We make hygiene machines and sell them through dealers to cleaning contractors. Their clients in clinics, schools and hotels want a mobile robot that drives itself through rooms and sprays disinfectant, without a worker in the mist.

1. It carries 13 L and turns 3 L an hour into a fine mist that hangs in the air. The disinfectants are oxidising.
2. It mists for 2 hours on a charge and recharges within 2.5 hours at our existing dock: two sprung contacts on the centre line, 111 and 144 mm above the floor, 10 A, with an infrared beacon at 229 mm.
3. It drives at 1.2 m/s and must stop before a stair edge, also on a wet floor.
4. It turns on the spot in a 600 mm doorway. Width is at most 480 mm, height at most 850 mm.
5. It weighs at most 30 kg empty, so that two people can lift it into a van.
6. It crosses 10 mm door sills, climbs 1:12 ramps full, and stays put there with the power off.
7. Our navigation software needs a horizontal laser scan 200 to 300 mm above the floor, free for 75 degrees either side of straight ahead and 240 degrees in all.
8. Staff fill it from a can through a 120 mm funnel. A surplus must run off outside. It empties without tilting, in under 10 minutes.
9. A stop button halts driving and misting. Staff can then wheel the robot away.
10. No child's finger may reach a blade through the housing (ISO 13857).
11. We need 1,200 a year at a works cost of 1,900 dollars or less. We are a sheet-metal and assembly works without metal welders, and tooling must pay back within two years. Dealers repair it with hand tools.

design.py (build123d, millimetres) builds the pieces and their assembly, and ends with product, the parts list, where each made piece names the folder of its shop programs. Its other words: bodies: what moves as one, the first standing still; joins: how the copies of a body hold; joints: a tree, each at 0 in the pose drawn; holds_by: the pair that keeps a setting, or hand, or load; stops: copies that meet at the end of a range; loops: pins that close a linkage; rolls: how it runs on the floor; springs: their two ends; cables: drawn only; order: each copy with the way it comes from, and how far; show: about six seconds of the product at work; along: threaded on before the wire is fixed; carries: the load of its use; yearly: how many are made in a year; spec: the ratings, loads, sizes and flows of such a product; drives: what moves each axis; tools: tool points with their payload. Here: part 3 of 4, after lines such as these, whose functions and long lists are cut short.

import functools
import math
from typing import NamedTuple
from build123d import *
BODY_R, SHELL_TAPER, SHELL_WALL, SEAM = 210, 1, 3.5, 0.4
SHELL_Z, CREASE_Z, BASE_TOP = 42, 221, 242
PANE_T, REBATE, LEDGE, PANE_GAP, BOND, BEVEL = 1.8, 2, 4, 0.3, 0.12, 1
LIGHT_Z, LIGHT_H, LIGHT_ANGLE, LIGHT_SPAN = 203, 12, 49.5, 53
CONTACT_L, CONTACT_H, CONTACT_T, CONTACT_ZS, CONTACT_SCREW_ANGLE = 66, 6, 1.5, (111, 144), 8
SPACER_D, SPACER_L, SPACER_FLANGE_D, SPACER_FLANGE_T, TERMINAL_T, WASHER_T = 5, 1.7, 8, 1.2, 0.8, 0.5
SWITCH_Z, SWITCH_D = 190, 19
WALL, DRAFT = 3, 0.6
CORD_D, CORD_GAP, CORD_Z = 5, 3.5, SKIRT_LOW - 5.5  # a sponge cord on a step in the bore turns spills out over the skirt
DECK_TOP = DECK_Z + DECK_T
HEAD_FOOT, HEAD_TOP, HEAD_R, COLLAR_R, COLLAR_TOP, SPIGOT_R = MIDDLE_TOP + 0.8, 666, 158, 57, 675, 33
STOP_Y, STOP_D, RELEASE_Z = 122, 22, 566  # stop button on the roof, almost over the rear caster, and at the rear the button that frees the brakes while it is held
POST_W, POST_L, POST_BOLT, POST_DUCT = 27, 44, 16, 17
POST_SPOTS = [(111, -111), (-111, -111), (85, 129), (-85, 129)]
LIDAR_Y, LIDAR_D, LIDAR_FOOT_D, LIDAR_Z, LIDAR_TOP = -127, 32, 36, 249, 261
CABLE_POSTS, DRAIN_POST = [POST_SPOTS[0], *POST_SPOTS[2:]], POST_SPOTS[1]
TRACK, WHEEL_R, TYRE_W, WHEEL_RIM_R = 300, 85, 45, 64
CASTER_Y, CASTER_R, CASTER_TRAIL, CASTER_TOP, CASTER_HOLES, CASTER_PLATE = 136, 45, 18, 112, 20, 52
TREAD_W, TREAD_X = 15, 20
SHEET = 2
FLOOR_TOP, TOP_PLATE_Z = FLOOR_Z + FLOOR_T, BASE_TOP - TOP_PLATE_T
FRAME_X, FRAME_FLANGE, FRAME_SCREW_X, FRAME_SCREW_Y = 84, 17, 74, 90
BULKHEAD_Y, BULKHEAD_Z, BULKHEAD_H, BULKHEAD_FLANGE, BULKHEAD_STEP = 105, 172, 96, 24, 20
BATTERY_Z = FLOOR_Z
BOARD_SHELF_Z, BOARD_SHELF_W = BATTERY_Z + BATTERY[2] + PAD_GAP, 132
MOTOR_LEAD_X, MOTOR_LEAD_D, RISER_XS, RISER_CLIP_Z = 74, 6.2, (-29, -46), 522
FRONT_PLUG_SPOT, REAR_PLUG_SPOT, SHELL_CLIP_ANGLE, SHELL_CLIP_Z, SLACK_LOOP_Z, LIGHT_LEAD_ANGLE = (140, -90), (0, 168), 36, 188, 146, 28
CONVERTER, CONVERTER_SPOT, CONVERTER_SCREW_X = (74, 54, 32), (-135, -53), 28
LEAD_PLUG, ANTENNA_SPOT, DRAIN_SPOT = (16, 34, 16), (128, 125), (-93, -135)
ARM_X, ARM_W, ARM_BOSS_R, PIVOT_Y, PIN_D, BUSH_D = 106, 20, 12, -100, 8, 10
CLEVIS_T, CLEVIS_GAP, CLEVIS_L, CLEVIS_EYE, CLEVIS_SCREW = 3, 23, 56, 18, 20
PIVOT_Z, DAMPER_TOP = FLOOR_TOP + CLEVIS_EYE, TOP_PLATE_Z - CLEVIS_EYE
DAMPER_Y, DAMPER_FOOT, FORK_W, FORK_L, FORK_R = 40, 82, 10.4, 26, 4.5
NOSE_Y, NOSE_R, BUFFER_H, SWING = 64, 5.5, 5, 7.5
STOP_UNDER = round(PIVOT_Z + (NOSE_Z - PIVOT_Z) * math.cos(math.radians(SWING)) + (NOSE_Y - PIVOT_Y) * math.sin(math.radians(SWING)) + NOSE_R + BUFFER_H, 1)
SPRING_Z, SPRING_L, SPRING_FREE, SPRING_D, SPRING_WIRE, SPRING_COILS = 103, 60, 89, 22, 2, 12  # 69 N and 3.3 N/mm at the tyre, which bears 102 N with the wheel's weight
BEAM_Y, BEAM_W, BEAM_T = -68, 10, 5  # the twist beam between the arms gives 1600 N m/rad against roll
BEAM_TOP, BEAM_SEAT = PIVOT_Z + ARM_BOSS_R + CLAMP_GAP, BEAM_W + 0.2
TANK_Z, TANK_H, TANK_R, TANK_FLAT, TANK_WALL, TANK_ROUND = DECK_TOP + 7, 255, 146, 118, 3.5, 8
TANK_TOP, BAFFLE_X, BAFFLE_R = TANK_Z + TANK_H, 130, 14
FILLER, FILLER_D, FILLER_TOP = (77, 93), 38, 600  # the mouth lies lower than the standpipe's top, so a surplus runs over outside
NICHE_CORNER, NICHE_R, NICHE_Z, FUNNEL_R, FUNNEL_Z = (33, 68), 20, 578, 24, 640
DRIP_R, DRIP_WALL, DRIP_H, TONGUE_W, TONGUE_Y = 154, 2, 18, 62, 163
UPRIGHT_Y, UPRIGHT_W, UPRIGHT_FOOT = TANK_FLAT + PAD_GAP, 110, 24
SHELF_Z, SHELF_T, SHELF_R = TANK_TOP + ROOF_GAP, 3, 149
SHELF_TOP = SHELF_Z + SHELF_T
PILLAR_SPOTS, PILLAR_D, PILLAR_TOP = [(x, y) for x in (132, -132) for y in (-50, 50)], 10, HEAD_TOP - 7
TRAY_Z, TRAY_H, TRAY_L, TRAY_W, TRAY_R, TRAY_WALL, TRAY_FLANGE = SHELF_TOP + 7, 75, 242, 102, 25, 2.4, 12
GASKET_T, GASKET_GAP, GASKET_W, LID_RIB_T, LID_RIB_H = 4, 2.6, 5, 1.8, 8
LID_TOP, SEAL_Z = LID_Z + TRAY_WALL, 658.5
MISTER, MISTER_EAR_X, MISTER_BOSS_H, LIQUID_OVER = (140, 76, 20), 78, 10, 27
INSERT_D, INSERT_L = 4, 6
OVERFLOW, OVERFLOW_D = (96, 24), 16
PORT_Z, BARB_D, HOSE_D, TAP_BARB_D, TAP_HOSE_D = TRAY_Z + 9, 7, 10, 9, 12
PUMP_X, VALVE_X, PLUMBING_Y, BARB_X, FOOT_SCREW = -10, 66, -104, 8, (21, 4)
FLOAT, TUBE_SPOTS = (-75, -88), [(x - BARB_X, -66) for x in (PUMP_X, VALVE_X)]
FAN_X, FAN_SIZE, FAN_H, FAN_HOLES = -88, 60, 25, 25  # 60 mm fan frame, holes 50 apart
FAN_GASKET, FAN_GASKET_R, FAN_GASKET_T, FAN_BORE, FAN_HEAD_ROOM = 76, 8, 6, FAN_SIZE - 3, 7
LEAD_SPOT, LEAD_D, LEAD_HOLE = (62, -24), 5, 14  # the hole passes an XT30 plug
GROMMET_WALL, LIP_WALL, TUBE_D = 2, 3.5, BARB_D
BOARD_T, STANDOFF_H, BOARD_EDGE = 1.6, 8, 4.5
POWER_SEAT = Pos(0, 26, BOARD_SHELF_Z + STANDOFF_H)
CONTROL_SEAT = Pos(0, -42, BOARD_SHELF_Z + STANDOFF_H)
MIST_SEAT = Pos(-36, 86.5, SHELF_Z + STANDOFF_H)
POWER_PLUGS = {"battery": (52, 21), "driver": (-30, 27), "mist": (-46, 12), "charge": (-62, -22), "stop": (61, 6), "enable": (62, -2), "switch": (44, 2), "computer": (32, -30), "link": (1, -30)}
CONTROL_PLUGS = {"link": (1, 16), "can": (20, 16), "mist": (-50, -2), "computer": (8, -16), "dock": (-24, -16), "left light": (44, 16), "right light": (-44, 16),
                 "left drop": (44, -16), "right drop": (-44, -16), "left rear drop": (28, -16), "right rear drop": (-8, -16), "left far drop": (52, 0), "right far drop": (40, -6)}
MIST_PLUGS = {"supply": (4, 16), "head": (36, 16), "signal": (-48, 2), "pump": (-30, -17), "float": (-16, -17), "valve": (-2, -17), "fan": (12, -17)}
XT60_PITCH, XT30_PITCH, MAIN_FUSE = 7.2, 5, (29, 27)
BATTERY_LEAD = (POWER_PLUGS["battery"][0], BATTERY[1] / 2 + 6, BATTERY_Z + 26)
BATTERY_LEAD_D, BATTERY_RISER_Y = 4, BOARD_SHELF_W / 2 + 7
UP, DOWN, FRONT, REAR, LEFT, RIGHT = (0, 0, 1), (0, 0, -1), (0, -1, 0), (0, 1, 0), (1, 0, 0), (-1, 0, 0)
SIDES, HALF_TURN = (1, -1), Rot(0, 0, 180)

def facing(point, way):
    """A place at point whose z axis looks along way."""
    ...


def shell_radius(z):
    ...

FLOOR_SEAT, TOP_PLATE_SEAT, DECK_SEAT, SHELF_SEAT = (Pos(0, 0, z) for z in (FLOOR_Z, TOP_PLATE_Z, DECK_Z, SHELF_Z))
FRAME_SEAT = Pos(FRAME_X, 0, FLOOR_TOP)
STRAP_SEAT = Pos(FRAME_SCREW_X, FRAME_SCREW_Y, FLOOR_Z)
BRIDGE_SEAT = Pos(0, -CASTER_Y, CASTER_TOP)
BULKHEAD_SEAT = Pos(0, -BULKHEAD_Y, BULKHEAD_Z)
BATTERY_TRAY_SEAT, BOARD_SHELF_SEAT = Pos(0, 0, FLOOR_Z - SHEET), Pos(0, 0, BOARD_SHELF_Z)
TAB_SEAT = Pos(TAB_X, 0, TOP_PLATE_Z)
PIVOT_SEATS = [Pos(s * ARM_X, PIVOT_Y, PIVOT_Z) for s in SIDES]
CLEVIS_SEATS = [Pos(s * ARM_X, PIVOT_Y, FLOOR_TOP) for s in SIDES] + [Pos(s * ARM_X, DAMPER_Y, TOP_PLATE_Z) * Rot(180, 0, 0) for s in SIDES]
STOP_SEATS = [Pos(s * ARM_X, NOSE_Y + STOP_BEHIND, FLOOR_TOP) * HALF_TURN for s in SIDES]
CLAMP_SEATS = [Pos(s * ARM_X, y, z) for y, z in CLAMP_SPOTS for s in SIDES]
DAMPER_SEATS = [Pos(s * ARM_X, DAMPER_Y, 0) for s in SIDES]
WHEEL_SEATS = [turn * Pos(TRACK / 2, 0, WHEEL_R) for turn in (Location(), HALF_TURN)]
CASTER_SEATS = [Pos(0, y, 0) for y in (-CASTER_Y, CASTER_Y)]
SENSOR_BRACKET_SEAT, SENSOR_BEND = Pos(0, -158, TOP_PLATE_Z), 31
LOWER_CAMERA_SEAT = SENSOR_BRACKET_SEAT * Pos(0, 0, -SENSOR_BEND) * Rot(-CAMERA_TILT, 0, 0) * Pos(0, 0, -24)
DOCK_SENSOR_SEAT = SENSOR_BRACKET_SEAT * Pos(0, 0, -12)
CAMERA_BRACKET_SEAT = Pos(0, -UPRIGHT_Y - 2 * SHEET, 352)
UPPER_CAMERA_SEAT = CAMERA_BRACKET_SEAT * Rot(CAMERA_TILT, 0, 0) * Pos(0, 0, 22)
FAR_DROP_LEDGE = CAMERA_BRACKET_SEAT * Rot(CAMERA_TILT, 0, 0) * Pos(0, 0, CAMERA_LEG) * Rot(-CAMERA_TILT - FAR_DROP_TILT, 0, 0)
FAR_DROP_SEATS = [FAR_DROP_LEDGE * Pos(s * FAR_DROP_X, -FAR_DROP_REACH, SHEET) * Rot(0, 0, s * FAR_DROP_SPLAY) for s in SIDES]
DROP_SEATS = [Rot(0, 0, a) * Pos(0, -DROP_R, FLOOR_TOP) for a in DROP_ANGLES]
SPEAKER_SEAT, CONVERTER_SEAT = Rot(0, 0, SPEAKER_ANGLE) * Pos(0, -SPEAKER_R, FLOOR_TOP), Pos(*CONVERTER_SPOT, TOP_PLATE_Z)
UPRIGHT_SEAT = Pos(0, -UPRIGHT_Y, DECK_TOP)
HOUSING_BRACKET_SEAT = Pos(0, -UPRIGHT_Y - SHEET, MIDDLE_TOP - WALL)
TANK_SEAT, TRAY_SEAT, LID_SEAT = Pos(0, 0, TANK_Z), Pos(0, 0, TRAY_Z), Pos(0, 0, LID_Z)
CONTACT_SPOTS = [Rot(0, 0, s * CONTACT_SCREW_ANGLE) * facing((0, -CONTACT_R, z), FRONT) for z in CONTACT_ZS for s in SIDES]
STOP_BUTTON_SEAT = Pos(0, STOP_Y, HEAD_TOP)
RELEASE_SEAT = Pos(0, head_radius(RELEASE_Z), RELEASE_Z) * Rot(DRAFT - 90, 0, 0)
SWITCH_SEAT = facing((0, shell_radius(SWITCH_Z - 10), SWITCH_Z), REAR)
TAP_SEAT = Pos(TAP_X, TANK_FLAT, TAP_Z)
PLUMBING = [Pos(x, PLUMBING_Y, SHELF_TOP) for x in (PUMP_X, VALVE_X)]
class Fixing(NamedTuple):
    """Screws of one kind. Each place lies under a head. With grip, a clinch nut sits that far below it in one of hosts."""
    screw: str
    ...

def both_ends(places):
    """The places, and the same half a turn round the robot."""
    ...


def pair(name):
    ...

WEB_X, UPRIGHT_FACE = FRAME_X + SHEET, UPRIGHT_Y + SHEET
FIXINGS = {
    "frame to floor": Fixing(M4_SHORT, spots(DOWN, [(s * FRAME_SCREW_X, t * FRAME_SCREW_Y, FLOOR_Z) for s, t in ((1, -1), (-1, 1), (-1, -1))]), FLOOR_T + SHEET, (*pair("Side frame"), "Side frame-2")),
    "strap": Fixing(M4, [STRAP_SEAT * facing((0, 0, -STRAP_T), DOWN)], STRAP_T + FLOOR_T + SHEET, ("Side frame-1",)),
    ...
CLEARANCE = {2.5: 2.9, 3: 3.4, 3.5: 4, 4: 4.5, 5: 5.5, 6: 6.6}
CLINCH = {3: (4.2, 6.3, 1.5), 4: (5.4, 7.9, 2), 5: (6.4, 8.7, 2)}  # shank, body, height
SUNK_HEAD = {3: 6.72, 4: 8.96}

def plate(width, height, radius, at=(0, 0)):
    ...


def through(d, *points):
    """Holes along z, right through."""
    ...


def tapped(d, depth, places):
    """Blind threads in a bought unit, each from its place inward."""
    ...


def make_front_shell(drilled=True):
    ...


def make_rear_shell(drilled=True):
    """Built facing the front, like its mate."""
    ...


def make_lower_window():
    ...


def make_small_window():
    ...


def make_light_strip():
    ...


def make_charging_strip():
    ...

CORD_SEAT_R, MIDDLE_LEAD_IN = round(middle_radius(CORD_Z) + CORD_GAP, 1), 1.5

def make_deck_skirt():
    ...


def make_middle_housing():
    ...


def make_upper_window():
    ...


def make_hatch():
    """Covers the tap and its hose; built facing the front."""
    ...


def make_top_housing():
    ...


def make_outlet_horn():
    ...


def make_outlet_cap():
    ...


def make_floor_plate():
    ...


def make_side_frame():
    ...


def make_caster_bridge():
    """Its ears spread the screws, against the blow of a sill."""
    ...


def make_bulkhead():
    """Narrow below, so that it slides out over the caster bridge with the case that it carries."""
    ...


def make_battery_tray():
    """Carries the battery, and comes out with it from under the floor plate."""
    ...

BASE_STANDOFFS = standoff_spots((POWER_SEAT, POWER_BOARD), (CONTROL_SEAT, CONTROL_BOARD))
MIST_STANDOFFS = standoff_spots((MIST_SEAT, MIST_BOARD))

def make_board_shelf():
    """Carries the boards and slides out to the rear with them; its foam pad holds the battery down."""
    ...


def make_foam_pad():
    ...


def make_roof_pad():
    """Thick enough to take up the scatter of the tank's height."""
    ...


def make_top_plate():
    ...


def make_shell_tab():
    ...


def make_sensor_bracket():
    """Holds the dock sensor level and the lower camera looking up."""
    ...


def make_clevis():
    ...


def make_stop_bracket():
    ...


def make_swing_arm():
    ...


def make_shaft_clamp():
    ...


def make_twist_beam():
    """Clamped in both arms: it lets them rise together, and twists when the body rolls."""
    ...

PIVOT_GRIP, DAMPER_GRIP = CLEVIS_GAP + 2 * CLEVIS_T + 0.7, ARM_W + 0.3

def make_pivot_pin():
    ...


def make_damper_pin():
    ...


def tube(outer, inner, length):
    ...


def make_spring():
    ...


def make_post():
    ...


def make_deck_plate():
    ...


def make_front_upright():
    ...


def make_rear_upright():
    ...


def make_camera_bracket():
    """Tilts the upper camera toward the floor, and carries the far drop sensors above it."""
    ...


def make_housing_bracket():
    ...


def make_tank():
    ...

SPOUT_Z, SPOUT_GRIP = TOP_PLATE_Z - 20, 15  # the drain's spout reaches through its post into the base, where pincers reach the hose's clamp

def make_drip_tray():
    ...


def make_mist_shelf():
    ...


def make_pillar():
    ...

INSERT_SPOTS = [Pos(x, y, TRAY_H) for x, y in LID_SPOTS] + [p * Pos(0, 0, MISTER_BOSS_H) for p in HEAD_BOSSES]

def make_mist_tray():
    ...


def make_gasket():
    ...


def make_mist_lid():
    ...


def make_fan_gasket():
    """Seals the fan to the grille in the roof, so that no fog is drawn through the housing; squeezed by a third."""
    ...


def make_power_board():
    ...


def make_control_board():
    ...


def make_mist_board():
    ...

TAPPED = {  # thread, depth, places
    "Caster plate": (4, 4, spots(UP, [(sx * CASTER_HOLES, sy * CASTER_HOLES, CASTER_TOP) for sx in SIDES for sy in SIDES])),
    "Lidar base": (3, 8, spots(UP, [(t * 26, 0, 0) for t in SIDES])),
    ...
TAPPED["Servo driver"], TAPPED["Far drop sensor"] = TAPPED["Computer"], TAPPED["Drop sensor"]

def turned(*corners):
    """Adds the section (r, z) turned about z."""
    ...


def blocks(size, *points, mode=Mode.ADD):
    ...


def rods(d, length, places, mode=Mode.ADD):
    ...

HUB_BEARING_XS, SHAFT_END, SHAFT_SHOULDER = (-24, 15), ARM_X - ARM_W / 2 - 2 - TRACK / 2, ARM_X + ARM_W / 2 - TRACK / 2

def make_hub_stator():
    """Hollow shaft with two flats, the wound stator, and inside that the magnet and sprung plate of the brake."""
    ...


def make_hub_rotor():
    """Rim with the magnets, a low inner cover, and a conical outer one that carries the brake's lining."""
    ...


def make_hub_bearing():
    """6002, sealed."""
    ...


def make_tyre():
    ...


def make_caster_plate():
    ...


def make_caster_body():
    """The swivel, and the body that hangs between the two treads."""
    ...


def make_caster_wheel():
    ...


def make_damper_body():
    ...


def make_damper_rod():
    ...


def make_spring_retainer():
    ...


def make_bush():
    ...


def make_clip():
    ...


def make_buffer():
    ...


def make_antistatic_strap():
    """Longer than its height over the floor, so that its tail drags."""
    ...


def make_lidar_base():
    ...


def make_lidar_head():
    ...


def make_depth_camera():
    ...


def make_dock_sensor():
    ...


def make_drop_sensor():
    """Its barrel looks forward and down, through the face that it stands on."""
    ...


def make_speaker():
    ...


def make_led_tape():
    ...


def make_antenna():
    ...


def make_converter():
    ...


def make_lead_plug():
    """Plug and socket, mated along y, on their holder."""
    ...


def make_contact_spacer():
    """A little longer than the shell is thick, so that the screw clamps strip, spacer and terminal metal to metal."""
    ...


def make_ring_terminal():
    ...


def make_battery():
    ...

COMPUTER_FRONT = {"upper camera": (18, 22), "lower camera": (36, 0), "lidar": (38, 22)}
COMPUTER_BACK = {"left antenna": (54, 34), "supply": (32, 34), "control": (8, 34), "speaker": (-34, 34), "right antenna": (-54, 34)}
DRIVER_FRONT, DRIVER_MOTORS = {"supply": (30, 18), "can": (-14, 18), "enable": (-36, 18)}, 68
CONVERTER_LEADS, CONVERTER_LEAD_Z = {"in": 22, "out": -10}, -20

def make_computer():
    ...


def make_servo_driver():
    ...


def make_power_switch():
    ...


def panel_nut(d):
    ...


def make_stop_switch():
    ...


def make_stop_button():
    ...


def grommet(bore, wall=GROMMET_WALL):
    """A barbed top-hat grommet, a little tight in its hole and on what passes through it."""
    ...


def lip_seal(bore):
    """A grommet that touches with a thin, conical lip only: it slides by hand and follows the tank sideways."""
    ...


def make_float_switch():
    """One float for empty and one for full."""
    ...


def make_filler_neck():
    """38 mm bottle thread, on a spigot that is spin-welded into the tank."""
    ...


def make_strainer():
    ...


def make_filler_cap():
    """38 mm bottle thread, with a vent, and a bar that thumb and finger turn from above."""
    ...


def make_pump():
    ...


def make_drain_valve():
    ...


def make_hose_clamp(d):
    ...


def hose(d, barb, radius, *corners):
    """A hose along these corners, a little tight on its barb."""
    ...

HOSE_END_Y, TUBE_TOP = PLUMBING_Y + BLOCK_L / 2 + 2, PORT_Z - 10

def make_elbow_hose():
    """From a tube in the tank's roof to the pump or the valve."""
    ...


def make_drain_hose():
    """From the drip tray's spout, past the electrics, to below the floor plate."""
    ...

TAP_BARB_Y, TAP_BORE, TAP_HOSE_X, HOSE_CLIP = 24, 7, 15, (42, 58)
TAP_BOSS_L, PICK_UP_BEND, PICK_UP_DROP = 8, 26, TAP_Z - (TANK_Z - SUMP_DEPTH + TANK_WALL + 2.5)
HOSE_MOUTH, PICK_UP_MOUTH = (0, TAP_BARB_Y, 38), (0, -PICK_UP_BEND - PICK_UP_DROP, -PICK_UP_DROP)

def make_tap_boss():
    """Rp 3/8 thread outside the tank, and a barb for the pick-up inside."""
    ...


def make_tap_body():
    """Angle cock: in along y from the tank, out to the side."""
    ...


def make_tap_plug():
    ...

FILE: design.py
def make_pick_up_hose():
    """A 45 degree elbow from the tap's boss down into the sump, cut level at its mouth."""
    with BuildPart() as elbow:
        add(hose(TAP_HOSE_D, TAP_BARB_D, 14, (0, -TAP_BOSS_L - 0.5, 0), (0, -PICK_UP_BEND, 0), Vector(PICK_UP_MOUTH) - (0, TAP_HOSE_D, TAP_HOSE_D)))
        split(bisect_by=Plane.XY.offset(-PICK_UP_DROP))
    return elbow.part


def make_emptying_hose():
    """Stowed over the drip tray. Pulled out of the hatch, it hangs below the sump and siphons the tank dry."""
    return hose(TAP_HOSE_D, TAP_BARB_D, 16, *[(x, TAP_BARB_Y, z) for x, z in ((TAP_HOSE_X, 0), (HOSE_CLIP[0], 0), (HOSE_CLIP[0], 108), (0, 108))], HOSE_MOUTH)


def make_hose_clip():
    reach = TANK_FLAT + TAP_BARB_Y - UPRIGHT_FACE
    with BuildPart() as clip:
        with BuildSketch():
            Circle(TAP_HOSE_D / 2 + 1.3)
            Polygon((-8, -reach), (8, -reach), (8, 1.5 - reach), (2, 1.5 - reach), (2, 0), (-2, 0), (-2, 1.5 - reach), (-8, 1.5 - reach), align=None)
            Circle(TAP_HOSE_D / 2 - 0.1, mode=Mode.SUBTRACT)
            with Locations((0, 6)):
                Rectangle(10, 8, mode=Mode.SUBTRACT)
        extrude(amount=10)
    return clip.part


def make_cable_clip():
    reach, r = FRAME_X - MOTOR_LEAD_X, MOTOR_LEAD_D / 2
    with BuildPart() as clip:
        with BuildSketch(Plane.XZ):
            Circle(r + 1.3)
            Polygon((reach, -8), (reach, 8), (reach - 1.5, 8), (reach - 1.5, 2), (0, 2), (0, -2), (reach - 1.5, -2), (reach - 1.5, -8), align=None)
            Circle(r, mode=Mode.SUBTRACT)
            with Locations((-4, 0)):
                Rectangle(6, 4.6, mode=Mode.SUBTRACT)
        extrude(amount=5, both=True)
    return clip.part


def make_edge_clip():
    """Pushed on the board shelf's edge, it holds both battery leads off the metal."""
    reach = BATTERY_RISER_Y - BOARD_SHELF_W / 2
    with BuildPart() as clip:
        blocks((16, reach + 11, SHEET + 3), (0, (reach - 5) / 2, 0))
        blocks((16, 8, SHEET - 0.06), (0, -4, 0), mode=Mode.SUBTRACT)
        through(BATTERY_LEAD_D, *[(s * XT60_PITCH / 2, reach) for s in SIDES])
        blocks((3, 4, 8), *[(s * XT60_PITCH / 2, reach + 2, 0) for s in SIDES], mode=Mode.SUBTRACT)
    return clip.part


def make_mist_head():
    with BuildPart() as head:
        extrude(plate(*MISTER[:2], 10), MISTER[2])
        extrude(Plane.XY.offset(MISTER_BOSS_H) * plate(2 * MISTER_EAR_X + 12, 14, 5), 2)
        tapped(22, 3, [Pos(x, y, MISTER[2]) for x in (-32, 0, 32) for y in (-17, 17)])  # the six ceramic discs
        rods(6, LIQUID_OVER - 8, [Pos(LEAD_SPOT[0], 0, MISTER[2])])  # level probe against dry running
        rods(9, 6, [Pos(*LEAD_SPOT, MISTER[2])])
        through(CLEARANCE[3], *[(t * MISTER_EAR_X, 0) for t in SIDES])
    return head.part


def make_fan_frame():
    with BuildPart() as frame:
        extrude(plate(FAN_SIZE, FAN_SIZE, 4), FAN_H)
        through(FAN_BORE, (0, 0))
        blocks((FAN_SIZE - 2, 3, 2), (0, 0, 1))
        blocks((3, FAN_SIZE - 2, 2), (0, 0, 1))
        turned((0, 0), (12, 0), (12, 2), (4, 2), (4, 11), (0, 11))
        through(4.2, *[(sx * FAN_HOLES, sy * FAN_HOLES) for sx in SIDES for sy in SIDES])
    return frame.part


def make_fan_rotor():
    with BuildPart() as rotor:
        with Locations(*[Rot(0, 0, k * 360 / 7) * Pos(18.5, 0, FAN_H / 2 + 0.5) * Rot(50, 0, 0) for k in range(7)]):
            Box(17, 20, 1)
        turned((4.05, 2.6), (12, 2.6), (12, FAN_H - 1, 1.5), (0, FAN_H - 1), (0, 11.1), (4.05, 11.1))
    return rotor.part


def make_skirt_seal():
    """Closed-cell sponge, squeezed by 30 % between the skirt and the middle housing."""
    with BuildPart() as ring:
        Torus(CORD_SEAT_R - CORD_GAP / 2, CORD_D / 2)
    return ring.part


def make_outlet_seal():
    with BuildPart() as ring:
        Torus(34, 1.5)
    return ring.part


BUTTON_HEAD = {2.5: (4.7, 1.3), 3: (5.7, 1.65), 4: (7.6, 2.2), 5: (9.5, 2.75)}


@functools.cache
def screw(name):
    """A standard screw, with its origin under the head (a countersunk one: on top of it)."""
    d, length = Fixing(name, []).size
    r, kind = d / 2, name.split()[0]
    tip = [(0, -length), (r * 0.77, -length), (r, 0.12 * d - length)]
    with BuildPart() as piece:
        if kind == "Button":
            head, top = BUTTON_HEAD[d]
            turned(*tip, (r, 0), (head / 2, 0), (head / 2, top * 0.15), (head * 0.42, top * 0.55), (head * 0.22, top), (0, top))
        elif kind == "Cap":
            top = d
            turned(*tip, (r, 0), (10 / 2, 0), (10 / 2, top - 0.6), (4.5, top), (0, top))
        elif kind == "Countersunk":
            top = 0
            turned(*tip, (r, r - SUNK_HEAD[d] / 2), (SUNK_HEAD[d] / 2, 0), (0, 0))
        else:
            top = 2.9
            turned((0, -length), (0.35, -length), (r, 2.8 - length), (r, 0), (3.3, 0), (3.3, 1.7), (2.25, top), (0, top))
        with BuildSketch(Plane.XY.offset(top)):
            RegularPolygon(d * (0.41 if kind == "Cap" else 0.3), 6, major_radius=False)
        extrude(amount=-0.33 * d, mode=Mode.SUBTRACT)
    return piece.part


@functools.cache
def clinch_nut(d):
    shank, body, height = CLINCH[d]
    with BuildPart() as nut:
        turned((d / 2, -0.9), (shank / 2, -0.9), (shank / 2, 0), (body / 2, 0), (body / 2, height), (d / 2, height))
    return nut.part


def make_insert():
    with BuildPart() as insert:
        turned((1.5, 0), (INSERT_D / 2, 0), (INSERT_D / 2, -INSERT_L), (1.5, -INSERT_L))
    return insert.part


def make_nut():
    with BuildPart() as nut:
        with BuildSketch():
            RegularPolygon(2.5, 6, major_radius=False)
            Circle(1.25, mode=Mode.SUBTRACT)
        extrude(amount=2)
    return nut.part


# ---------------------------------------------------------------- Places of the copies
SCREWS = [(f.screw, name, place) for name, f in FIXINGS.items() for place in f.places]
NUTS = [(f"Clinch nut M{f.size[0]:g}", f.hosts[k * len(f.hosts) // len(f.places)], place * Pos(0, 0, -f.grip) * Rot(180, 0, 0)) for f in FIXINGS.values() if f.grip for k, place in enumerate(f.places)]
ENDS = (Location(), HALF_TURN)
PIVOT_PINS = [facing((s * (ARM_X + CLEVIS_GAP / 2 + CLEVIS_T), y, z), (s, 0, 0)) for y, z in ((PIVOT_Y, PIVOT_Z), (DAMPER_Y, DAMPER_TOP)) for s in SIDES]
DAMPER_PINS = [facing((s * (ARM_X + ARM_W / 2), DAMPER_Y, DAMPER_FOOT), (s, 0, 0)) for s in SIDES]
CLIP_PLACES = [Location(Plane(origin=(pin * Pos(0, 0, -grip - 0.75)).position, x_dir=DOWN if pin.position.Z < WHEEL_R else UP, z_dir=pin.z_axis.direction)) for pins, grip in ((PIVOT_PINS, PIVOT_GRIP), (DAMPER_PINS, DAMPER_GRIP)) for pin in pins]
BUSH_PLACES = [seat * facing((t * ARM_W / 2, 0, 0), (t, 0, 0)) for seat in PIVOT_SEATS for t in SIDES]
BUFFER_PLACES = [facing((s * ARM_X, NOSE_Y - 1, z), way) for z, way in ((FLOOR_TOP, DOWN), (STOP_UNDER, UP)) for s in SIDES]
PAD_PLACES = [facing((0, 0, BOARD_SHELF_Z), DOWN), *[turn * Pos(0, -UPRIGHT_Y, z) * Rot(-90, 0, 0) for z in (485, 385) for turn in ENDS]]
ROOF_PAD_PLACES = [Pos(s * 96, -s * 36, SHELF_Z) * Rot(180, 0, 90) for s in SIDES]
STANDOFF_PLACES = [Pos(x, y, BOARD_SHELF_Z) for x, y in BASE_STANDOFFS] + [Pos(x, y, SHELF_Z) for x, y in MIST_STANDOFFS]
SPACER_PLACES = [Location(Plane(origin=p.position, x_dir=p.z_axis.direction.cross(Vector(UP)), z_dir=-p.z_axis.direction)) * Pos(0, 0, 0.02) for p in CONTACT_SPOTS]
TERMINAL_PLACES = [p * Pos(0, 0, SPACER_L + SPACER_FLANGE_T) for p in SPACER_PLACES[::2]]
WASHER_PLACES = [p * Pos(0, 0, SPACER_L + SPACER_FLANGE_T + TERMINAL_T * (k % 2 == 0)) for k, p in enumerate(SPACER_PLACES)]
CONTACT_NUTS = [p * Pos(0, 0, WASHER_T) for p in WASHER_PLACES]
RISER_Y = UPRIGHT_FACE + FRAME_X - MOTOR_LEAD_X
SHELL_CLIP = Rot(0, 0, SHELL_CLIP_ANGLE - 90) * Pos(shell_radius(SHELL_CLIP_Z) - SHELL_WALL - BOND - (FRAME_X - MOTOR_LEAD_X), 0, SHELL_CLIP_Z)
CABLE_CLIPS = [Pos(s * MOTOR_LEAD_X, 50, WHEEL_R) * turn for s, turn in zip(SIDES, ENDS)] + [Location(Plane((x, RISER_Y, RISER_CLIP_Z), FRONT, LEFT)) for x in RISER_XS] + [SHELL_CLIP]
PLUG_PLACES = [Location(Plane((*FRONT_PLUG_SPOT, TOP_PLATE_Z), LEFT, DOWN)), Location(Plane((*REAR_PLUG_SPOT, TOP_PLATE_Z), FRONT, DOWN)), Location(Plane((32, UPRIGHT_FACE, 479), RIGHT, REAR))]  # front shell, rear shell, top housing
ANTENNA_PLACES = [Pos(s * ANTENNA_SPOT[0], ANTENNA_SPOT[1], TOP_PLATE_Z) for s in SIDES]
DUCT_ENDS = [(TOP_PLATE_Z, DOWN), (DECK_TOP, UP)]
HOSE_Y = -TRAY_W / 2 - 1
HOSE_L = HOSE_Y - HOSE_END_Y
HOSE_PLACES = [Location(Plane((x + BARB_X, HOSE_Y, PORT_Z), LEFT, FRONT)) for x in (PUMP_X, VALVE_X)]
CLAMP_PLACES = [
    *[p * Pos(0, 0, z) for p in HOSE_PLACES for z in (2, HOSE_L - 8)],
    *[p for x, y in TUBE_SPOTS for p in (Pos(x, y, SHELF_TOP + 0.5) * Rot(0, 0, 90), Location(Plane((x, HOSE_END_Y + 8, PORT_Z), LEFT, FRONT)))],
    Pos(*DRAIN_POST, SPOUT_Z + 4) * Rot(0, 0, 135),
]
TAP_CLAMP_PLACES = [TAP_SEAT * facing((TAP_HOSE_X + 3, TAP_BARB_Y, 0), LEFT), TAP_SEAT * facing((0, -TAP_BOSS_L - 3, 0), FRONT)]
FAN_SEAT, LIDAR_SEAT, FILLER_SEAT = Pos(FAN_X, 0, LID_TOP), Pos(0, LIDAR_Y, TOP_PLATE_Z), Pos(*FILLER, FILLER_TOP)
CASE_SEAT = BULKHEAD_SEAT * Pos(0, SHEET, 0)
DIP_Z, RETURN_Z = TANK_Z + TANK_WALL + 3, TANK_TOP - 15


def screws_of(kind):
    return [place for screw_kind, _, place in SCREWS if screw_kind == kind]


def nuts_of(kind):
    return [place for nut_kind, _, place in NUTS if nut_kind == kind]


def copies(make, places, *sizes):
    piece = make(*sizes)
    return [place * piece for place in places]


def screws(kind):
    return copies(screw, screws_of(kind), kind)


if __name__ == "__main__":
    assembly = Compound(children=[
        FLOOR_SEAT * make_floor_plate(),  # Floor plate-1
        *copies(make_side_frame, both_ends([FRAME_SEAT])),  # Side frame
        *copies(make_cable_clip, CABLE_CLIPS),  # Cable clip
        *copies(make_caster_bridge, both_ends([BRIDGE_SEAT])),  # Caster bridge
        *copies(make_bulkhead, both_ends([BULKHEAD_SEAT])),  # Bulkhead
        BATTERY_TRAY_SEAT * make_battery_tray(),  # Battery tray-1
        Pos(0, 0, BATTERY_Z) * make_battery(),  # Battery-1
        *copies(make_foam_pad, PAD_PLACES),  # Foam pad
        BOARD_SHELF_SEAT * make_board_shelf(),  # Board shelf-1
        Pos(BATTERY_LEAD[0], BOARD_SHELF_W / 2, BOARD_SHELF_Z + SHEET / 2) * make_edge_clip(),  # Edge clip-1
        POWER_SEAT * make_power_board(),  # Power board-1
        CONTROL_SEAT * make_control_board(),  # Control board-1
        CASE_SEAT * make_computer(),  # Computer-1
        HALF_TURN * CASE_SEAT * make_servo_driver(),  # Servo driver-1
        *copies(make_drop_sensor, DROP_SEATS),  # Drop sensor
        *copies(make_drop_sensor, FAR_DROP_SEATS),  # Far drop sensor
        SPEAKER_SEAT * make_speaker(),  # Speaker-1
        STRAP_SEAT * make_antistatic_strap(),  # Antistatic strap-1
        *copies(make_clevis, CLEVIS_SEATS),  # Clevis
        *copies(make_stop_bracket, STOP_SEATS),  # Stop bracket
        *copies(make_buffer, BUFFER_PLACES),  # Buffer
        *copies(make_swing_arm, PIVOT_SEATS),  # Swing arm
        *copies(make_bush, BUSH_PLACES),  # Bush
        *copies(make_shaft_clamp, CLAMP_SEATS),  # Shaft clamp
        Pos(0, BEAM_Y, BEAM_TOP) * make_twist_beam(),  # Twist beam-1
        *copies(make_pivot_pin, PIVOT_PINS),  # Pivot pin
        *copies(make_damper_pin, DAMPER_PINS),  # Damper pin
        *copies(make_clip, CLIP_PLACES),  # E-clip
        *copies(make_damper_body, DAMPER_SEATS),  # Damper body
        *copies(make_damper_rod, DAMPER_SEATS),  # Damper rod
        *copies(make_spring_retainer, DAMPER_SEATS),  # Spring retainer
        *copies(make_spring, [seat * Pos(0, 0, SPRING_Z) for seat in DAMPER_SEATS]),  # Spring
        *copies(make_hub_stator, WHEEL_SEATS),  # Hub stator
        *copies(make_hub_rotor, WHEEL_SEATS),  # Hub rotor
        *copies(make_hub_bearing, [seat * Pos(x, 0, 0) for seat in WHEEL_SEATS for x in HUB_BEARING_XS]),  # Hub bearing
        *copies(make_tyre, WHEEL_SEATS),  # Tyre
        *copies(make_caster_plate, CASTER_SEATS),  # Caster plate
        *copies(make_caster_body, CASTER_SEATS),  # Caster body
        *copies(make_caster_wheel, [seat * Pos(s * TREAD_X, CASTER_TRAIL, CASTER_R) for seat in CASTER_SEATS for s in SIDES]),  # Caster wheel
        TOP_PLATE_SEAT * make_top_plate(),  # Top plate-1
        *copies(make_shell_tab, both_ends([TAB_SEAT])),  # Shell tab
        CONVERTER_SEAT * make_converter(),  # Converter-1
        *copies(make_lead_plug, PLUG_PLACES),  # Lead plug
        SENSOR_BRACKET_SEAT * make_sensor_bracket(),  # Sensor bracket-1
        *copies(make_depth_camera, [LOWER_CAMERA_SEAT, UPPER_CAMERA_SEAT]),  # Depth camera
        DOCK_SENSOR_SEAT * make_dock_sensor(),  # Dock sensor-1
        LIDAR_SEAT * make_lidar_base(),  # Lidar base-1
        LIDAR_SEAT * make_lidar_head(),  # Lidar head-1
        Location() * make_front_shell(),  # Front shell-1
        HALF_TURN * make_rear_shell(),  # Rear shell-1
        Location() * make_lower_window(),  # Lower window-1
        Location() * make_small_window(),  # Small window-1
        *copies(make_light_strip, [Rot(0, 0, s * LIGHT_ANGLE) for s in SIDES]),  # Light strip
        *copies(make_led_tape, [Rot(0, 0, s * LIGHT_ANGLE) for s in SIDES]),  # LED tape
        *copies(make_charging_strip, [Pos(0, 0, z) for z in CONTACT_ZS]),  # Charging strip
        *copies(make_ring_terminal, TERMINAL_PLACES),  # Ring terminal
        *copies(make_contact_spacer, SPACER_PLACES),  # Contact spacer
        *copies(tube, WASHER_PLACES, 6, 2.7, WASHER_T),  # Spring washer
        *copies(make_nut, CONTACT_NUTS),  # Nut M2.5
        *copies(make_antenna, ANTENNA_PLACES),  # Antenna
        SWITCH_SEAT * make_power_switch(),  # Power switch-1
        SWITCH_SEAT * Pos(0, 0, -SHELL_WALL - 0.45) * panel_nut(SWITCH_D),  # Switch nut-1
        *copies(make_post, [Pos(*spot, BASE_TOP) for spot in POST_SPOTS]),  # Post
        DECK_SEAT * make_deck_plate(),  # Deck plate-1
        *copies(grommet, [facing((*spot, z), way) for z, way in DUCT_ENDS for spot in CABLE_POSTS], POST_DUCT - 2 * GROMMET_WALL),  # Cable grommet
        *copies(lip_seal, [facing((*DRAIN_POST, z), way) for z, way in DUCT_ENDS], BARB_D),  # Drain grommet
        Location() * make_deck_skirt(),  # Deck skirt-1
        Pos(0, 0, CORD_Z + CORD_D / 2) * make_skirt_seal(),  # Skirt seal-1
        TANK_SEAT * make_drip_tray(),  # Drip tray-1
        Location() * make_drain_hose(),  # Drain hose-1
        TANK_SEAT * make_tank(),  # Tank-1
        *copies(grommet, [Pos(*spot, TANK_TOP) for spot in TUBE_SPOTS], TUBE_D),  # Tube grommet
        Pos(*FLOAT, TANK_TOP) * grommet(OVERFLOW_D),  # Large grommet-1
        Pos(*OVERFLOW, TANK_TOP) * lip_seal(OVERFLOW_D),  # Standpipe seal-1
        Pos(*FLOAT, TANK_TOP) * make_float_switch(),  # Float switch-1
        FILLER_SEAT * make_filler_neck(),  # Filler neck-1
        FILLER_SEAT * make_strainer(),  # Strainer-1
        FILLER_SEAT * make_filler_cap(),  # Filler cap-1
        UPRIGHT_SEAT * make_front_upright(),  # Front upright-1
        HALF_TURN * UPRIGHT_SEAT * make_rear_upright(),  # Rear upright-1
        CAMERA_BRACKET_SEAT * make_camera_bracket(),  # Camera bracket-1
        *copies(make_housing_bracket, both_ends([HOUSING_BRACKET_SEAT])),  # Housing bracket
        TAP_SEAT * make_tap_boss(),  # Tap boss-1
        TAP_SEAT * make_tap_body(),  # Tap body-1
        TAP_SEAT * make_tap_plug(),  # Tap plug-1
        TAP_SEAT * make_pick_up_hose(),  # Pick-up hose-1
        TAP_SEAT * make_emptying_hose(),  # Emptying hose-1
        *copies(make_hose_clamp, TAP_CLAMP_PLACES, TAP_HOSE_D),  # Large hose clamp
        TAP_SEAT * Pos(HOSE_CLIP[0], TAP_BARB_Y, HOSE_CLIP[1]) * make_hose_clip(),  # Hose clip-1
        Location() * make_middle_housing(),  # Middle housing-1
        Location() * make_upper_window(),  # Upper window-1
        HALF_TURN * make_hatch(),  # Hatch-1
        SHELF_SEAT * make_mist_shelf(),  # Mist shelf-1
        *copies(make_roof_pad, ROOF_PAD_PLACES),  # Roof pad
        *copies(make_pillar, [Pos(*spot, SHELF_TOP) for spot in PILLAR_SPOTS]),  # Pillar
        MIST_SEAT * make_mist_board(),  # Mist board-1
        TRAY_SEAT * make_mist_tray(),  # Mist tray-1
        *copies(make_insert, [TRAY_SEAT * p for p in INSERT_SPOTS]),  # Insert M3
        TRAY_SEAT * Pos(0, 0, TRAY_WALL) * make_mist_head(),  # Mist head-1
        TRAY_SEAT * Pos(0, 0, TRAY_H) * make_gasket(),  # Gasket-1
        LID_SEAT * make_mist_lid(),  # Mist lid-1
        Pos(*LEAD_SPOT, LID_TOP) * grommet(LEAD_D, (LEAD_HOLE - LEAD_D) / 2),  # Lead grommet-1
        FAN_SEAT * make_fan_frame(),  # Fan frame-1
        FAN_SEAT * make_fan_rotor(),  # Fan rotor-1
        PLUMBING[0] * make_pump(),  # Pump-1
        PLUMBING[1] * make_drain_valve(),  # Drain valve-1
        Pos(*TUBE_SPOTS[0], DIP_Z) * tube(TUBE_D, 5, TUBE_TOP - DIP_Z),  # Dip tube-1
        Pos(*TUBE_SPOTS[1], RETURN_Z) * tube(TUBE_D, 5, TUBE_TOP - RETURN_Z),  # Return tube-1
        *copies(make_elbow_hose, [Pos(*spot) for spot in TUBE_SPOTS]),  # Elbow hose
        *copies(tube, HOSE_PLACES, HOSE_D, BARB_D - 0.2, HOSE_L),  # Hose
        *copies(make_hose_clamp, CLAMP_PLACES, HOSE_D),  # Hose clamp
        Pos(0, 0, SEAL_Z + 1.9) * make_outlet_seal(),  # Outlet seal-1
        Location() * make_top_housing(),  # Top housing-1

        Pos(FAN_X, 0, HEAD_TOP - WALL - FAN_GASKET_T) * make_fan_gasket(),  # Fan gasket-1
        Pos(*FILLER, NICHE_Z) * lip_seal(FILLER_D),  # Filler grommet-1
        STOP_BUTTON_SEAT * make_stop_switch(),  # Stop switch-1
        STOP_BUTTON_SEAT * make_stop_button(),  # Stop button-1
        STOP_BUTTON_SEAT * Pos(0, 0, -WALL) * panel_nut(STOP_D),  # Stop nut-1
        RELEASE_SEAT * make_power_switch(),  # Release switch-1
        RELEASE_SEAT * Pos(0, 0, -WALL - 0.5) * panel_nut(SWITCH_D),  # Switch nut-2
        Location() * make_outlet_horn(),  # Outlet horn-1
        Location() * make_outlet_cap(),  # Outlet cap-1
        *copies(tube, STANDOFF_PLACES, CLINCH[3][0], 3, STANDOFF_H),  # Standoff
        *copies(clinch_nut, nuts_of("Clinch nut M3"), 3),  # Clinch nut M3
        *copies(clinch_nut, nuts_of("Clinch nut M4"), 4),  # Clinch nut M4
        *copies(clinch_nut, nuts_of("Clinch nut M5"), 5),  # Clinch nut M5
        *screws("Button screw M2.5x10"),  # Button screw M2.5x10
        *screws("Button screw M3x6"),  # Button screw M3x6
        *screws("Button screw M3x8"),  # Button screw M3x8
        *screws("Button screw M3x10"),  # Button screw M3x10
        *screws("Button screw M4x6"),  # Button screw M4x6
        *screws("Button screw M4x8"),  # Button screw M4x8
        *screws("Button screw M4x10"),  # Button screw M4x10
        *screws("Button screw M5x40"),  # Button screw M5x40
        *screws("Cap screw M6x8"),  # Cap screw M6x8
        *screws("Cap screw M6x20"),  # Cap screw M6x20
        *screws("Countersunk screw M3x10"),  # Countersunk screw M3x10
        *screws("Countersunk screw M4x10"),  # Countersunk screw M4x10
        *screws("Tapping screw 3.5x9.5"),  # Tapping screw 3.5x9.5
        *screws("Tapping screw 3.5x32"),  # Tapping screw 3.5x32
    ])


# ---------------------------------------------------------------- Words for the product
def numbered(rows):
    """Each row with its copy's name in place of its piece's."""
    return [(f"{row[0]}-{[r[0] for r in rows[:k + 1]].count(row[0])}", *row[1:]) for k, row in enumerate(rows)]


def xyz(point):
    return [round(v, 4) for v in point]


def names(piece, *numbers):
    return [f"{piece}-{n}" for n in numbers]


SCREW_COPIES, NUT_COPIES = numbered(SCREWS), numbered(NUTS)
PITCH = {3: 0.5, 4: 0.7, 6: 1}
WHITE, CYAN, SMOKED, BLACK, DARK = "#f1f1ef plastic", "#7fe9ee plastic", "#2b2b2a plastic", "black plastic", "#3b3b3a paint"
STANDARD = {"Button": "ISO7380", "Cap": "ISO4762", "Countersunk": "ISO10642", "Tapping": "TAPPING"}


def thread(d, pitch, place, start, end, male=False):
    return {"male": male, "d": d, "pitch": pitch, "from": xyz((place * Pos(0, 0, start)).position), "to": xyz((place * Pos(0, 0, end)).position)}


def made(material, finish, *pieces, **more):
    return {name: {"folder": name.lower().replace(" ", "_"), "material": material, "finish": finish, **more} for name in pieces}


def bought(name, sold_as, finish, material, grams, **more):
    if name in TAPPED:
        d, depth, places = TAPPED[name]
        more["threads"] = [thread(d, PITCH[d], place, 0, -depth) for place in places]
    return {name: {"bought": sold_as, "finish": finish, "material": material, "grams": grams, **more}}


def put(way, travel, *what):
    return {"put": list(what), "from": xyz(way), "travel": travel}


def group(name, first, *steps):
    """Built aside on the copy first, whose clinch nuts are pressed in before anything else."""
    nuts = [(copy, place) for copy, host, place in NUT_COPIES if host == first]
    return {"group": name, "steps": [{"put": [first]}, *driven(nuts, 6), *steps]}


def driven(fasteners, travel):
    ways = dict.fromkeys(tuple(xyz(place.z_axis.direction)) for _, place in fasteners)
    return [put(way, travel, *[copy for copy, place in fasteners if tuple(xyz(place.z_axis.direction)) == way]) for way in ways]


def screwed(name, keep=lambda point: True):
    return driven([(copy, place) for copy, fixing, place in SCREW_COPIES if fixing == name and keep(place.position)], FIXINGS[name].size[1] + 2)


def fitted(name, way, travel, first, *steps):
    return [group(name, first, *steps), put(way, travel, f"@{name}")]


def outward(angle):
    """The way out of the body, at this angle round from the front."""
    return math.sin(math.radians(angle)), -math.cos(math.radians(angle)), 0


WHEELS = [("left", 1, 1), ("right", 2, -1)]  # name, copy number, side
CASTERS = [("front", 1, -1), ("rear", 2, 1)]
HUB, DAMPER = "brushless hub servo motor 170 mm, 24 V 250 W, 4 N m, with 4096 line encoder and 4 N m spring-applied brake, IP65", "coil-over oil damper, 138 mm between eyes, 44 mm stroke"
CASTER, LIDAR, FAN = "twin-wheel swivel castor 90 mm, polyurethane, with plate", "360 degree lidar 5 V 1.5 W with brushless motor", "sealed axial fan 60 x 25 with brushless motor, 24 V 5 W, 66 m3/h, 200 Pa, IP68"
TAP, STOP = "PP angle cock R 3/8 with 9 mm barb", "emergency stop switch 22 mm, latching, two normally closed contacts, 24 V 3 A"


def hub_parts(n):
    return [f"Hub rotor-{n}", f"Tyre-{n}", *names("Hub bearing", 2 * n - 1, 2 * n)]


def suspension(name, n, s):
    """The steps that build one swing arm with its damper, and pin it into the chassis."""
    out, inward = (s, 0, 0), (-s, 0, 0)
    return [
        *fitted(f"{name} arm", UP, 120, f"Swing arm-{n}",
                put(LEFT, 10, f"Bush-{2 * n - 1}"), put(RIGHT, 10, f"Bush-{2 * n}"),
                {"group": f"{name} damper", "steps": [{"put": [f"Damper body-{n}", f"Damper rod-{n}"]}, put(DOWN, 95, f"Spring-{n}"), {"put": [f"Spring retainer-{n}"], "path": [[0, 0, -2.2], [0, -22, 0]], "aside": {f"Damper rod-{n}": [0, 0, -4]}}]},
                put(UP, 30, f"@{name} damper"), put(out, 26, f"Damper pin-{n}"), put(UP, 12, f"E-clip-{n + 4}")),
        put(out, 35, f"Pivot pin-{n}"), put(UP, 12, f"E-clip-{n}"),
        group(f"{name} stop", f"Stop bracket-{n}", put(DOWN, 8, f"Buffer-{n + 2}")), {"put": [f"@{name} stop"], "path": [[0, 0, 3], [s * 110, 0, 0]]},
    ]


ORDER = [
    group("floor", "Floor plate-1", put(UP, 10, *names("Buffer", 1, 2)), put(UP, 20, *names("Drop sensor", 1, 2, 3, 4), "Speaker-1"), *screwed("floor sensors")), {"put": ["@floor"]},
    *[step for name, n, s in WHEELS for step in fitted(f"{name} frame", UP, 50, f"Side frame-{n}", put((-s, 0, 0), 15, f"Cable clip-{n}"))], *screwed("frame to floor"),
    put(DOWN, 10, "Antistatic strap-1"), *screwed("strap"),
    *fitted("computer", FRONT, 100, "Bulkhead-1", put(REAR, 30, "Computer-1"), *screwed("case", lambda p: p.Y < 0)), *screwed("bulkhead", lambda p: p.Y < 0),
    *[step for name, n, s in CASTERS for step in fitted(f"{name} caster", (0, s, 0), 150, f"Caster bridge-{n}", put(DOWN, 20, f"Caster plate-{n}", f"Caster body-{n}", *names("Caster wheel", 2 * n - 1, 2 * n)), *screwed("caster", lambda p: p.Y * s > 0))],
    *screwed("bridge"),
    *[step for name, n, s in WHEELS for step in fitted(f"{name} pivot", UP, 30, f"Clevis-{n}")], *screwed("pivot clevis"),
    *[step for wheel in WHEELS for step in suspension(*wheel)], *screwed("stop bracket"),
    {"put": ["Twist beam-1"], "path": [[0, 0, BEAM_T + 1], [250, 0, 0]]},
    *[put((s, 0, 0), 120, f"Hub stator-{n}", *hub_parts(n)) for _, n, s in WHEELS],
    put(UP, 30, *names("Shaft clamp", 1, 2, 3, 4)), *screwed("shaft clamp"),
    # The electrics go in, and all their leads are plugged from above, while the bay is still open
    *fitted("boards", REAR, 280, "Board shelf-1", put(DOWN, 10, *names("Standoff", *range(1, 9))), put(DOWN, 10, "Foam pad-1"), put(REAR, 12, "Edge clip-1"), put(UP, 30, "Power board-1", "Control board-1"), *screwed("base boards")),
    *screwed("board shelf"),
    *fitted("battery", DOWN, 170, "Battery tray-1", put(UP, 50, "Battery-1")), *screwed("battery tray"),
    *fitted("driver", REAR, 140, "Bulkhead-2", put(FRONT, 30, "Servo driver-1"), *screwed("case", lambda p: p.Y > 0)), *screwed("bulkhead", lambda p: p.Y > 0),
    *fitted("top plate", UP, 80, "Top plate-1", put(DOWN, 10, *names("Cable grommet", 1, 2, 3), "Drain grommet-1"),
            *[step for n in (3, 4) for step in fitted(f"damper clevis {n - 2}", DOWN, 10, f"Clevis-{n}")], *screwed("damper clevis"),
            *[step for n in (1, 2) for step in fitted(f"shell tab {n}", DOWN, 10, f"Shell tab-{n}")], *screwed("tab to top"),
            *fitted("front sensors", DOWN, 20, "Sensor bracket-1", put(FRONT, 40, "Dock sensor-1"), *screwed("dock sensor"), put(FRONT, 30, "Depth camera-1"), *screwed("lower camera")), *screwed("sensor bracket"),
            put(DOWN, 30, "Lidar base-1", "Lidar head-1"), *screwed("lidar"),
            put(DOWN, 20, "Converter-1", *pair("Lead plug"), *pair("Antenna")), *screwed("converter")),
    *screwed("frame to top"),
    put(LEFT, 35, "Pivot pin-3"), put(RIGHT, 35, "Pivot pin-4"), put(DOWN, 12, *names("E-clip", 3, 4)),
    put(UP, 20, *names("Post", 1, 2, 3, 4)), *fitted("deck", UP, 20, "Deck plate-1", put(UP, 10, *names("Cable grommet", 4, 5, 6), "Drain grommet-2")), *screwed("post"),
    # The drain hose goes up through the floor plate and onto the spout, and is clamped from the side, while the shells are still off
    *fitted("drip tray", UP, 80, "Drip tray-1"), {"put": ["Drain hose-1"], "in_place": "threaded"}, {"put": ["Hose clamp-9"], "in_place": "threaded"},
    *fitted("tank", UP, 60, "Tank-1", put(UP, 10, "Filler neck-1", *pair("Tube grommet"), "Large grommet-1", "Standpipe seal-1"),
            # The pick-up is clamped on its boss at the bench and hooked through the port; the boss is welded with the elbow down, and the tap turns in it alone
            group("pick-up", "Tap boss-1", *fitted("pick-up hose", FRONT, 15, "Pick-up hose-1", put(REAR, 10, "Large hose clamp-2"))),
            {"put": ["@pick-up"], "path": [[0, PICK_UP_BEND - TANK_WALL / 2, 0], [0, PICK_UP_DROP - 2, PICK_UP_DROP - 2], [0, 20, 0]]},
            put(UP, TANK_H, "Float switch-1"), put(UP, TANK_H, "Dip tube-1", "Return tube-1"), put(REAR, 30, "Tap body-1", "Tap plug-1")),
    *fitted("front upright", UP, 300, "Front upright-1", put(REAR, 10, *names("Foam pad", 2, 4))),
    *fitted("rear upright", UP, 300, "Rear upright-1", put(FRONT, 10, *names("Foam pad", 3, 5)), put(REAR, 15, *names("Cable clip", 3, 4), "Lead plug-3")), *screwed("upright"),
    *fitted("upper camera", FRONT, 60, "Camera bracket-1", put(FAR_DROP_LEDGE.z_axis.direction, 15, *pair("Far drop sensor")), *screwed("far drop sensor"), put(FRONT, 30, "Depth camera-2"), *screwed("upper camera")), *screwed("camera bracket"),
    *fitted("front housing bracket", FRONT, 30, "Housing bracket-1"), *fitted("rear housing bracket", REAR, 30, "Housing bracket-2"), *screwed("housing bracket"),
    put(REAR, 30, "Hose clip-1"), *fitted("emptying hose", LEFT, 12, "Emptying hose-1", put(RIGHT, 10, "Large hose clamp-1")),
    *fitted("skirt", UP, 420, "Deck skirt-1", put(UP, 25, "Skirt seal-1")), *screwed("skirt"),
    *fitted("middle housing", UP, 400, "Middle housing-1", put(FRONT, 10, "Upper window-1")), *screwed("middle housing"),
    put(REAR, 50, "Hatch-1"), *screwed("hatch"),
    *fitted("mist unit", UP, 290, "Mist shelf-1",
            put(DOWN, 10, *names("Standoff", 9, 10, 11, 12)), put(UP, 20, "Mist board-1"), *screwed("mist board"),
            put(UP, 10, *names("Pillar", 1, 2, 3, 4)), *screwed("pillar foot"),
            *fitted("mist chamber", UP, 140, "Mist tray-1", put(UP, 10, *names("Insert M3", *range(1, len(INSERT_SPOTS) + 1))),
                    put(UP, 80, "Mist head-1"), *screwed("mist head"), put(UP, 10, "Gasket-1"),
                    *fitted("mist lid", UP, 20, "Mist lid-1", put(UP, 10, "Lead grommet-1"), put(UP, 10, "Fan frame-1", "Fan rotor-1"), *screwed("fan"), put(UP, 10, "Outlet seal-1")), *screwed("mist lid"),
                    put(FRONT, 15, *pair("Hose")), put(FRONT, 40, *names("Hose clamp", 1, 3)), put(FRONT, 12, *names("Hose clamp", 2, 4))),
            *screwed("mist tray"), put(DOWN, 10, *pair("Roof pad"))),
    *[step for n in (1, 2) for step in fitted(f"elbow {n}", UP, 12, f"Elbow hose-{n}", put(DOWN, 10, f"Hose clamp-{2 * n + 3}"), put(FRONT, 10, f"Hose clamp-{2 * n + 4}"))],
    put(FRONT, 15, "Pump-1", "Drain valve-1"), *screwed("pump and valve"), *screwed("shelf"),
    *fitted("top housing", UP, 230, "Top housing-1", put(DOWN, 10, "Fan gasket-1"), put(UP, 35, "Stop switch-1", "Stop button-1"), put(DOWN, 215, "Stop nut-1"),  # before the release switch, which lies in the nut's way
            put(RELEASE_SEAT.z_axis.direction, 35, "Release switch-1"), put(-RELEASE_SEAT.z_axis.direction, 30, "Switch nut-2")), *screwed("roof"),
    put(UP, 35, "Filler grommet-1"), put(UP, 60, "Strainer-1"), put(UP, 25, "Filler cap-1"),
    *fitted("outlet", UP, 30, "Outlet horn-1", put(UP, 10, "Outlet cap-1")),
    *fitted("rear shell", REAR, 230, "Rear shell-1", put(REAR, 35, "Power switch-1"), put(FRONT, 30, "Switch nut-1")),
    *fitted("front shell", FRONT, 230, "Front shell-1",
            put(FRONT, 10, "Lower window-1", "Small window-1", *pair("Charging strip")), *screwed("charging strip"),
            *[step for piece, places in (("Contact spacer", SPACER_PLACES), ("Ring terminal", TERMINAL_PLACES), ("Spring washer", WASHER_PLACES), ("Nut M2.5", CONTACT_NUTS))
              for step in driven(numbered([(piece, place) for place in places]), 10)],
            *[step for name, n, s in WHEELS for step in fitted(f"{name} light", outward(s * LIGHT_ANGLE), 10, f"Light strip-{n}", put(outward(s * LIGHT_ANGLE + 180), 10, f"LED tape-{n}"))],
            put(outward(SHELL_CLIP_ANGLE + 180), 15, "Cable clip-5")),
    *screwed("shell lugs"), *screwed("shell sides"),
]


# ---------------------------------------------------------------- Cables
def lead(d, *corners, finish="black rubber", starts_on="frame"):
    """A cable along these corners, each rounded to 3.2 diameters. Its first point lies on the body starts_on."""
    points = [Vector(c) for c in corners]
    ways = [(b - a).normalized() for a, b in zip(points, points[1:])]
    stations = [(points[0], ways[0])]
    for corner, come, go in zip(points[1:], ways, ways[1:]):
        run = 3.2 * d * math.tan(math.radians(come.get_angle(go)) / 2)
        stations += [(corner - come * run, come), (corner + go * run, go)]
    stations.append((points[-1], ways[-1]))
    stations = [s for s, before in zip(stations, [None, *stations]) if not before or (s[0] - before[0]).dot(s[1]) > 1]
    return {"d": d, "finish": finish, "through": [["frame" if k else starts_on, xyz(point), xyz(way)] for k, (point, way) in enumerate(stations)]}


def over(seat, spot, z, dx=0.0):
    """The corner at height z over a board's plug, and the plug."""
    plug = (seat * Pos(spot[0] + dx, spot[1], BOARD_T)).position
    return Vector(plug.X, plug.Y, z), plug


def power(plug, z, dx=0.0):
    return over(POWER_SEAT, POWER_PLUGS[plug], z, dx)


def control(plug, z):
    return over(CONTROL_SEAT, CONTROL_PLUGS[plug], z)


def mist(plug, z):
    return over(MIST_SEAT, MIST_PLUGS[plug], z)


def at(seat, *point):
    return (seat * Pos(*point)).position


def computer(socket):
    (x, z), y = (COMPUTER_FRONT[socket], -6) if socket in COMPUTER_FRONT else (COMPUTER_BACK[socket], 28)
    return at(CASE_SEAT, x, y, z)


def driver(socket, lane, dx=0.0):
    """From a socket on the driver's outer face, with room for its plug, up to a lane over the bulkhead."""
    x, z = DRIVER_FRONT[socket]
    face, bend = (at(HALF_TURN * CASE_SEAT, x - dx, y, z) for y in (-6, -38))
    return face, bend, Vector(bend.X, bend.Y, lane)


def converter(socket, out):
    return at(CONVERTER_SEAT, CONVERTER_LEADS[socket], CONVERTER[1] / 2 + 4 + out, CONVERTER_LEAD_Z)


def in_line(n, end, out=0.0, dx=0.0):
    """A point before one end of a lead plug: 1 is the end toward its shell or housing, -1 the end toward the boards."""
    return at(PLUG_PLACES[n - 1], dx, end * (LEAD_PLUG[1] / 2 + out), LEAD_PLUG[2] / 2 + 2)


def to_front_plug(dx, out, up):
    """The last corners of a lead from the front shell: through the clip, where the four are tied, and round a loop that lets the shell stand 100 off while it is plugged."""
    before, after = (at(SHELL_CLIP, out * BUNDLE_R, along, up * BUNDLE_R) for along in (-12, 14 + up * BUNDLE_R))
    bend, low = in_line(1, 1, 14, dx), SLACK_LOOP_Z + up * BUNDLE_R
    return before, after, Vector(after.X, after.Y, low), Vector(bend.X, bend.Y, low), bend, in_line(1, 1, 0, dx)


def from_front_plug(dx):
    """The first corners of a lead from there, in through the side frame's window."""
    return in_line(1, -1, 0, dx), in_line(1, -1, 14 + dx, dx), *[Vector(x, dx - 30, WINDOW_LANE) for x in (100 + dx, 70)]


def drop_top(seat, up):
    return at(seat, 0, 0, 17 + up)


def on_shell(angle, depth, z):
    return Vector(outward(angle)) * (shell_radius(z) - depth) + Vector(0, 0, z)


RED, GREY = "#b3261e rubber", "grey rubber"
SOCKET_Z, WINDOW_LANE, LOW_LANE, HIGH_LANE = computer("supply").Z, 219, 225, 230  # the last two lead over the bulkheads
POLES = [(1, RED), (-1, "black rubber")]
BUNDLE_R, WAY_PITCH = 1.75, 3  # the front shell's four leads: round the clip's middle, and side by side in their plug
CHARGE_ENDS = [at(place, 0, -14, 2.4) for place in TERMINAL_PLACES]
TRAY_ROUND = [(-105, -57.5), (-127.5, -35), (-127.5, 35), (-105, 57.5)]
DUCT_TOP, FAN_LEAD_Z = TANK_Z + DRIP_H + 10, LID_TOP + LID_RIB_H + 3

# Rails
#   24 V nominal (21 to 29.4), 30 A fuse: the battery, which has a 40 A fuse of its own ahead of its socket. The power board's relay feeds the servo driver (21 A) and, behind a 15 A fuse, the converter.
#   24 V regulated, 8 A converter: the mist board (6.8 A).
#   24 V standby, 5 A fuse: the power switch, and the release button (0.8 A).
#   24 V switched: through the power switch to the 12 V and 5 V converters, and through the stop button's first contact to the precharge, the relay's coil and the brakes.
#   12 V, 3 A converter: computer (1.3 A), whose USB ports feed the lidar and both cameras.
#   5 V, 3 A converter: control board, lights, dock and drop sensors (0.8 A).
#   Charge, 29.4 V 10 A (21 Ah in 2.1 hours, and the taper): the two strips, through a 15 A fuse and an ideal diode that keeps them dead away from the dock.
# Stop button: its first contact drops the relay, its second opens the driver's enable input; either lets both brakes fall in.
# Precharge: after a reset the control board switches it on, through a PTC, for 0.3 s at most, and closes the relay only if the relay's output has risen to within 4 V of the pack.
# Release button: while it is held, the standby rail frees both brakes, though the robot is stopped or switched off. The controller parks at 21 V, which leaves the pack 1 Ah for this. If the pack's protection has cut off, a hand charger on the strips resets it.
# Wheel motors, their encoders and their brakes: servo driver, one cable each through the hollow shaft; the driver is on the control board's CAN bus.
#   The brakes (0.4 A each) get their plus from the power board by the enable lead, and their minus from the driver's outputs or the power board's release transistors.
# Mist head, pump, drain valve and fan: one transistor each on the mist board, which also reads the float switch and is on RS-485.
# Dock sensor, six drop sensors and lights: control board. Lidar, cameras, speaker and antennas: computer.
CABLES = [
    *[lead(BATTERY_LEAD_D, (x, BATTERY_LEAD[1], BATTERY_LEAD[2]), (x, BATTERY_LEAD[1], 105), (x, BATTERY_RISER_Y, 140), (x, BATTERY_RISER_Y, 214), *power("battery", 214, x - BATTERY_LEAD[0]), finish=colour)
      for pole, colour in POLES for x in [BATTERY_LEAD[0] - pole * XT60_PITCH / 2]],  # battery, 4 mm2 in sleeves
    *[lead(3.4, *driver("supply", LOW_LANE, pole * XT60_PITCH / 2), *power("driver", LOW_LANE, pole * XT60_PITCH / 2), finish=colour) for pole, colour in POLES],  # servo driver, 4 mm2
    *[lead(MOTOR_LEAD_D, (s * (TRACK / 2 + SHAFT_END), 0, WHEEL_R), (s * MOTOR_LEAD_X, 0, WHEEL_R), (s * MOTOR_LEAD_X, 65, WHEEL_R), (s * DRIVER_MOTORS, 90, WHEEL_R), (s * DRIVER_MOTORS, 90, BULKHEAD_Z - 44), starts_on=f"{name} arm")
      for name, _, s in WHEELS],  # wheel motors, encoders and brakes
    *[cable for (pole, colour), end in zip(POLES, CHARGE_ENDS[::-1]) for dx in [pole * WAY_PITCH / 2] for cable in (
        lead(2.6, end, end - Vector(0, 0, 10), (54 - 2 * pole, -190, end.Z - 10), (62 - 2 * pole, -188, 152 + 2 * pole), *to_front_plug(dx, 0, pole), finish=colour),
        lead(2.6, *from_front_plug(dx), *power("charge", WINDOW_LANE - 10 - 2 * pole, pole * XT30_PITCH / 2), finish=colour))],  # charging strips, 1.5 mm2
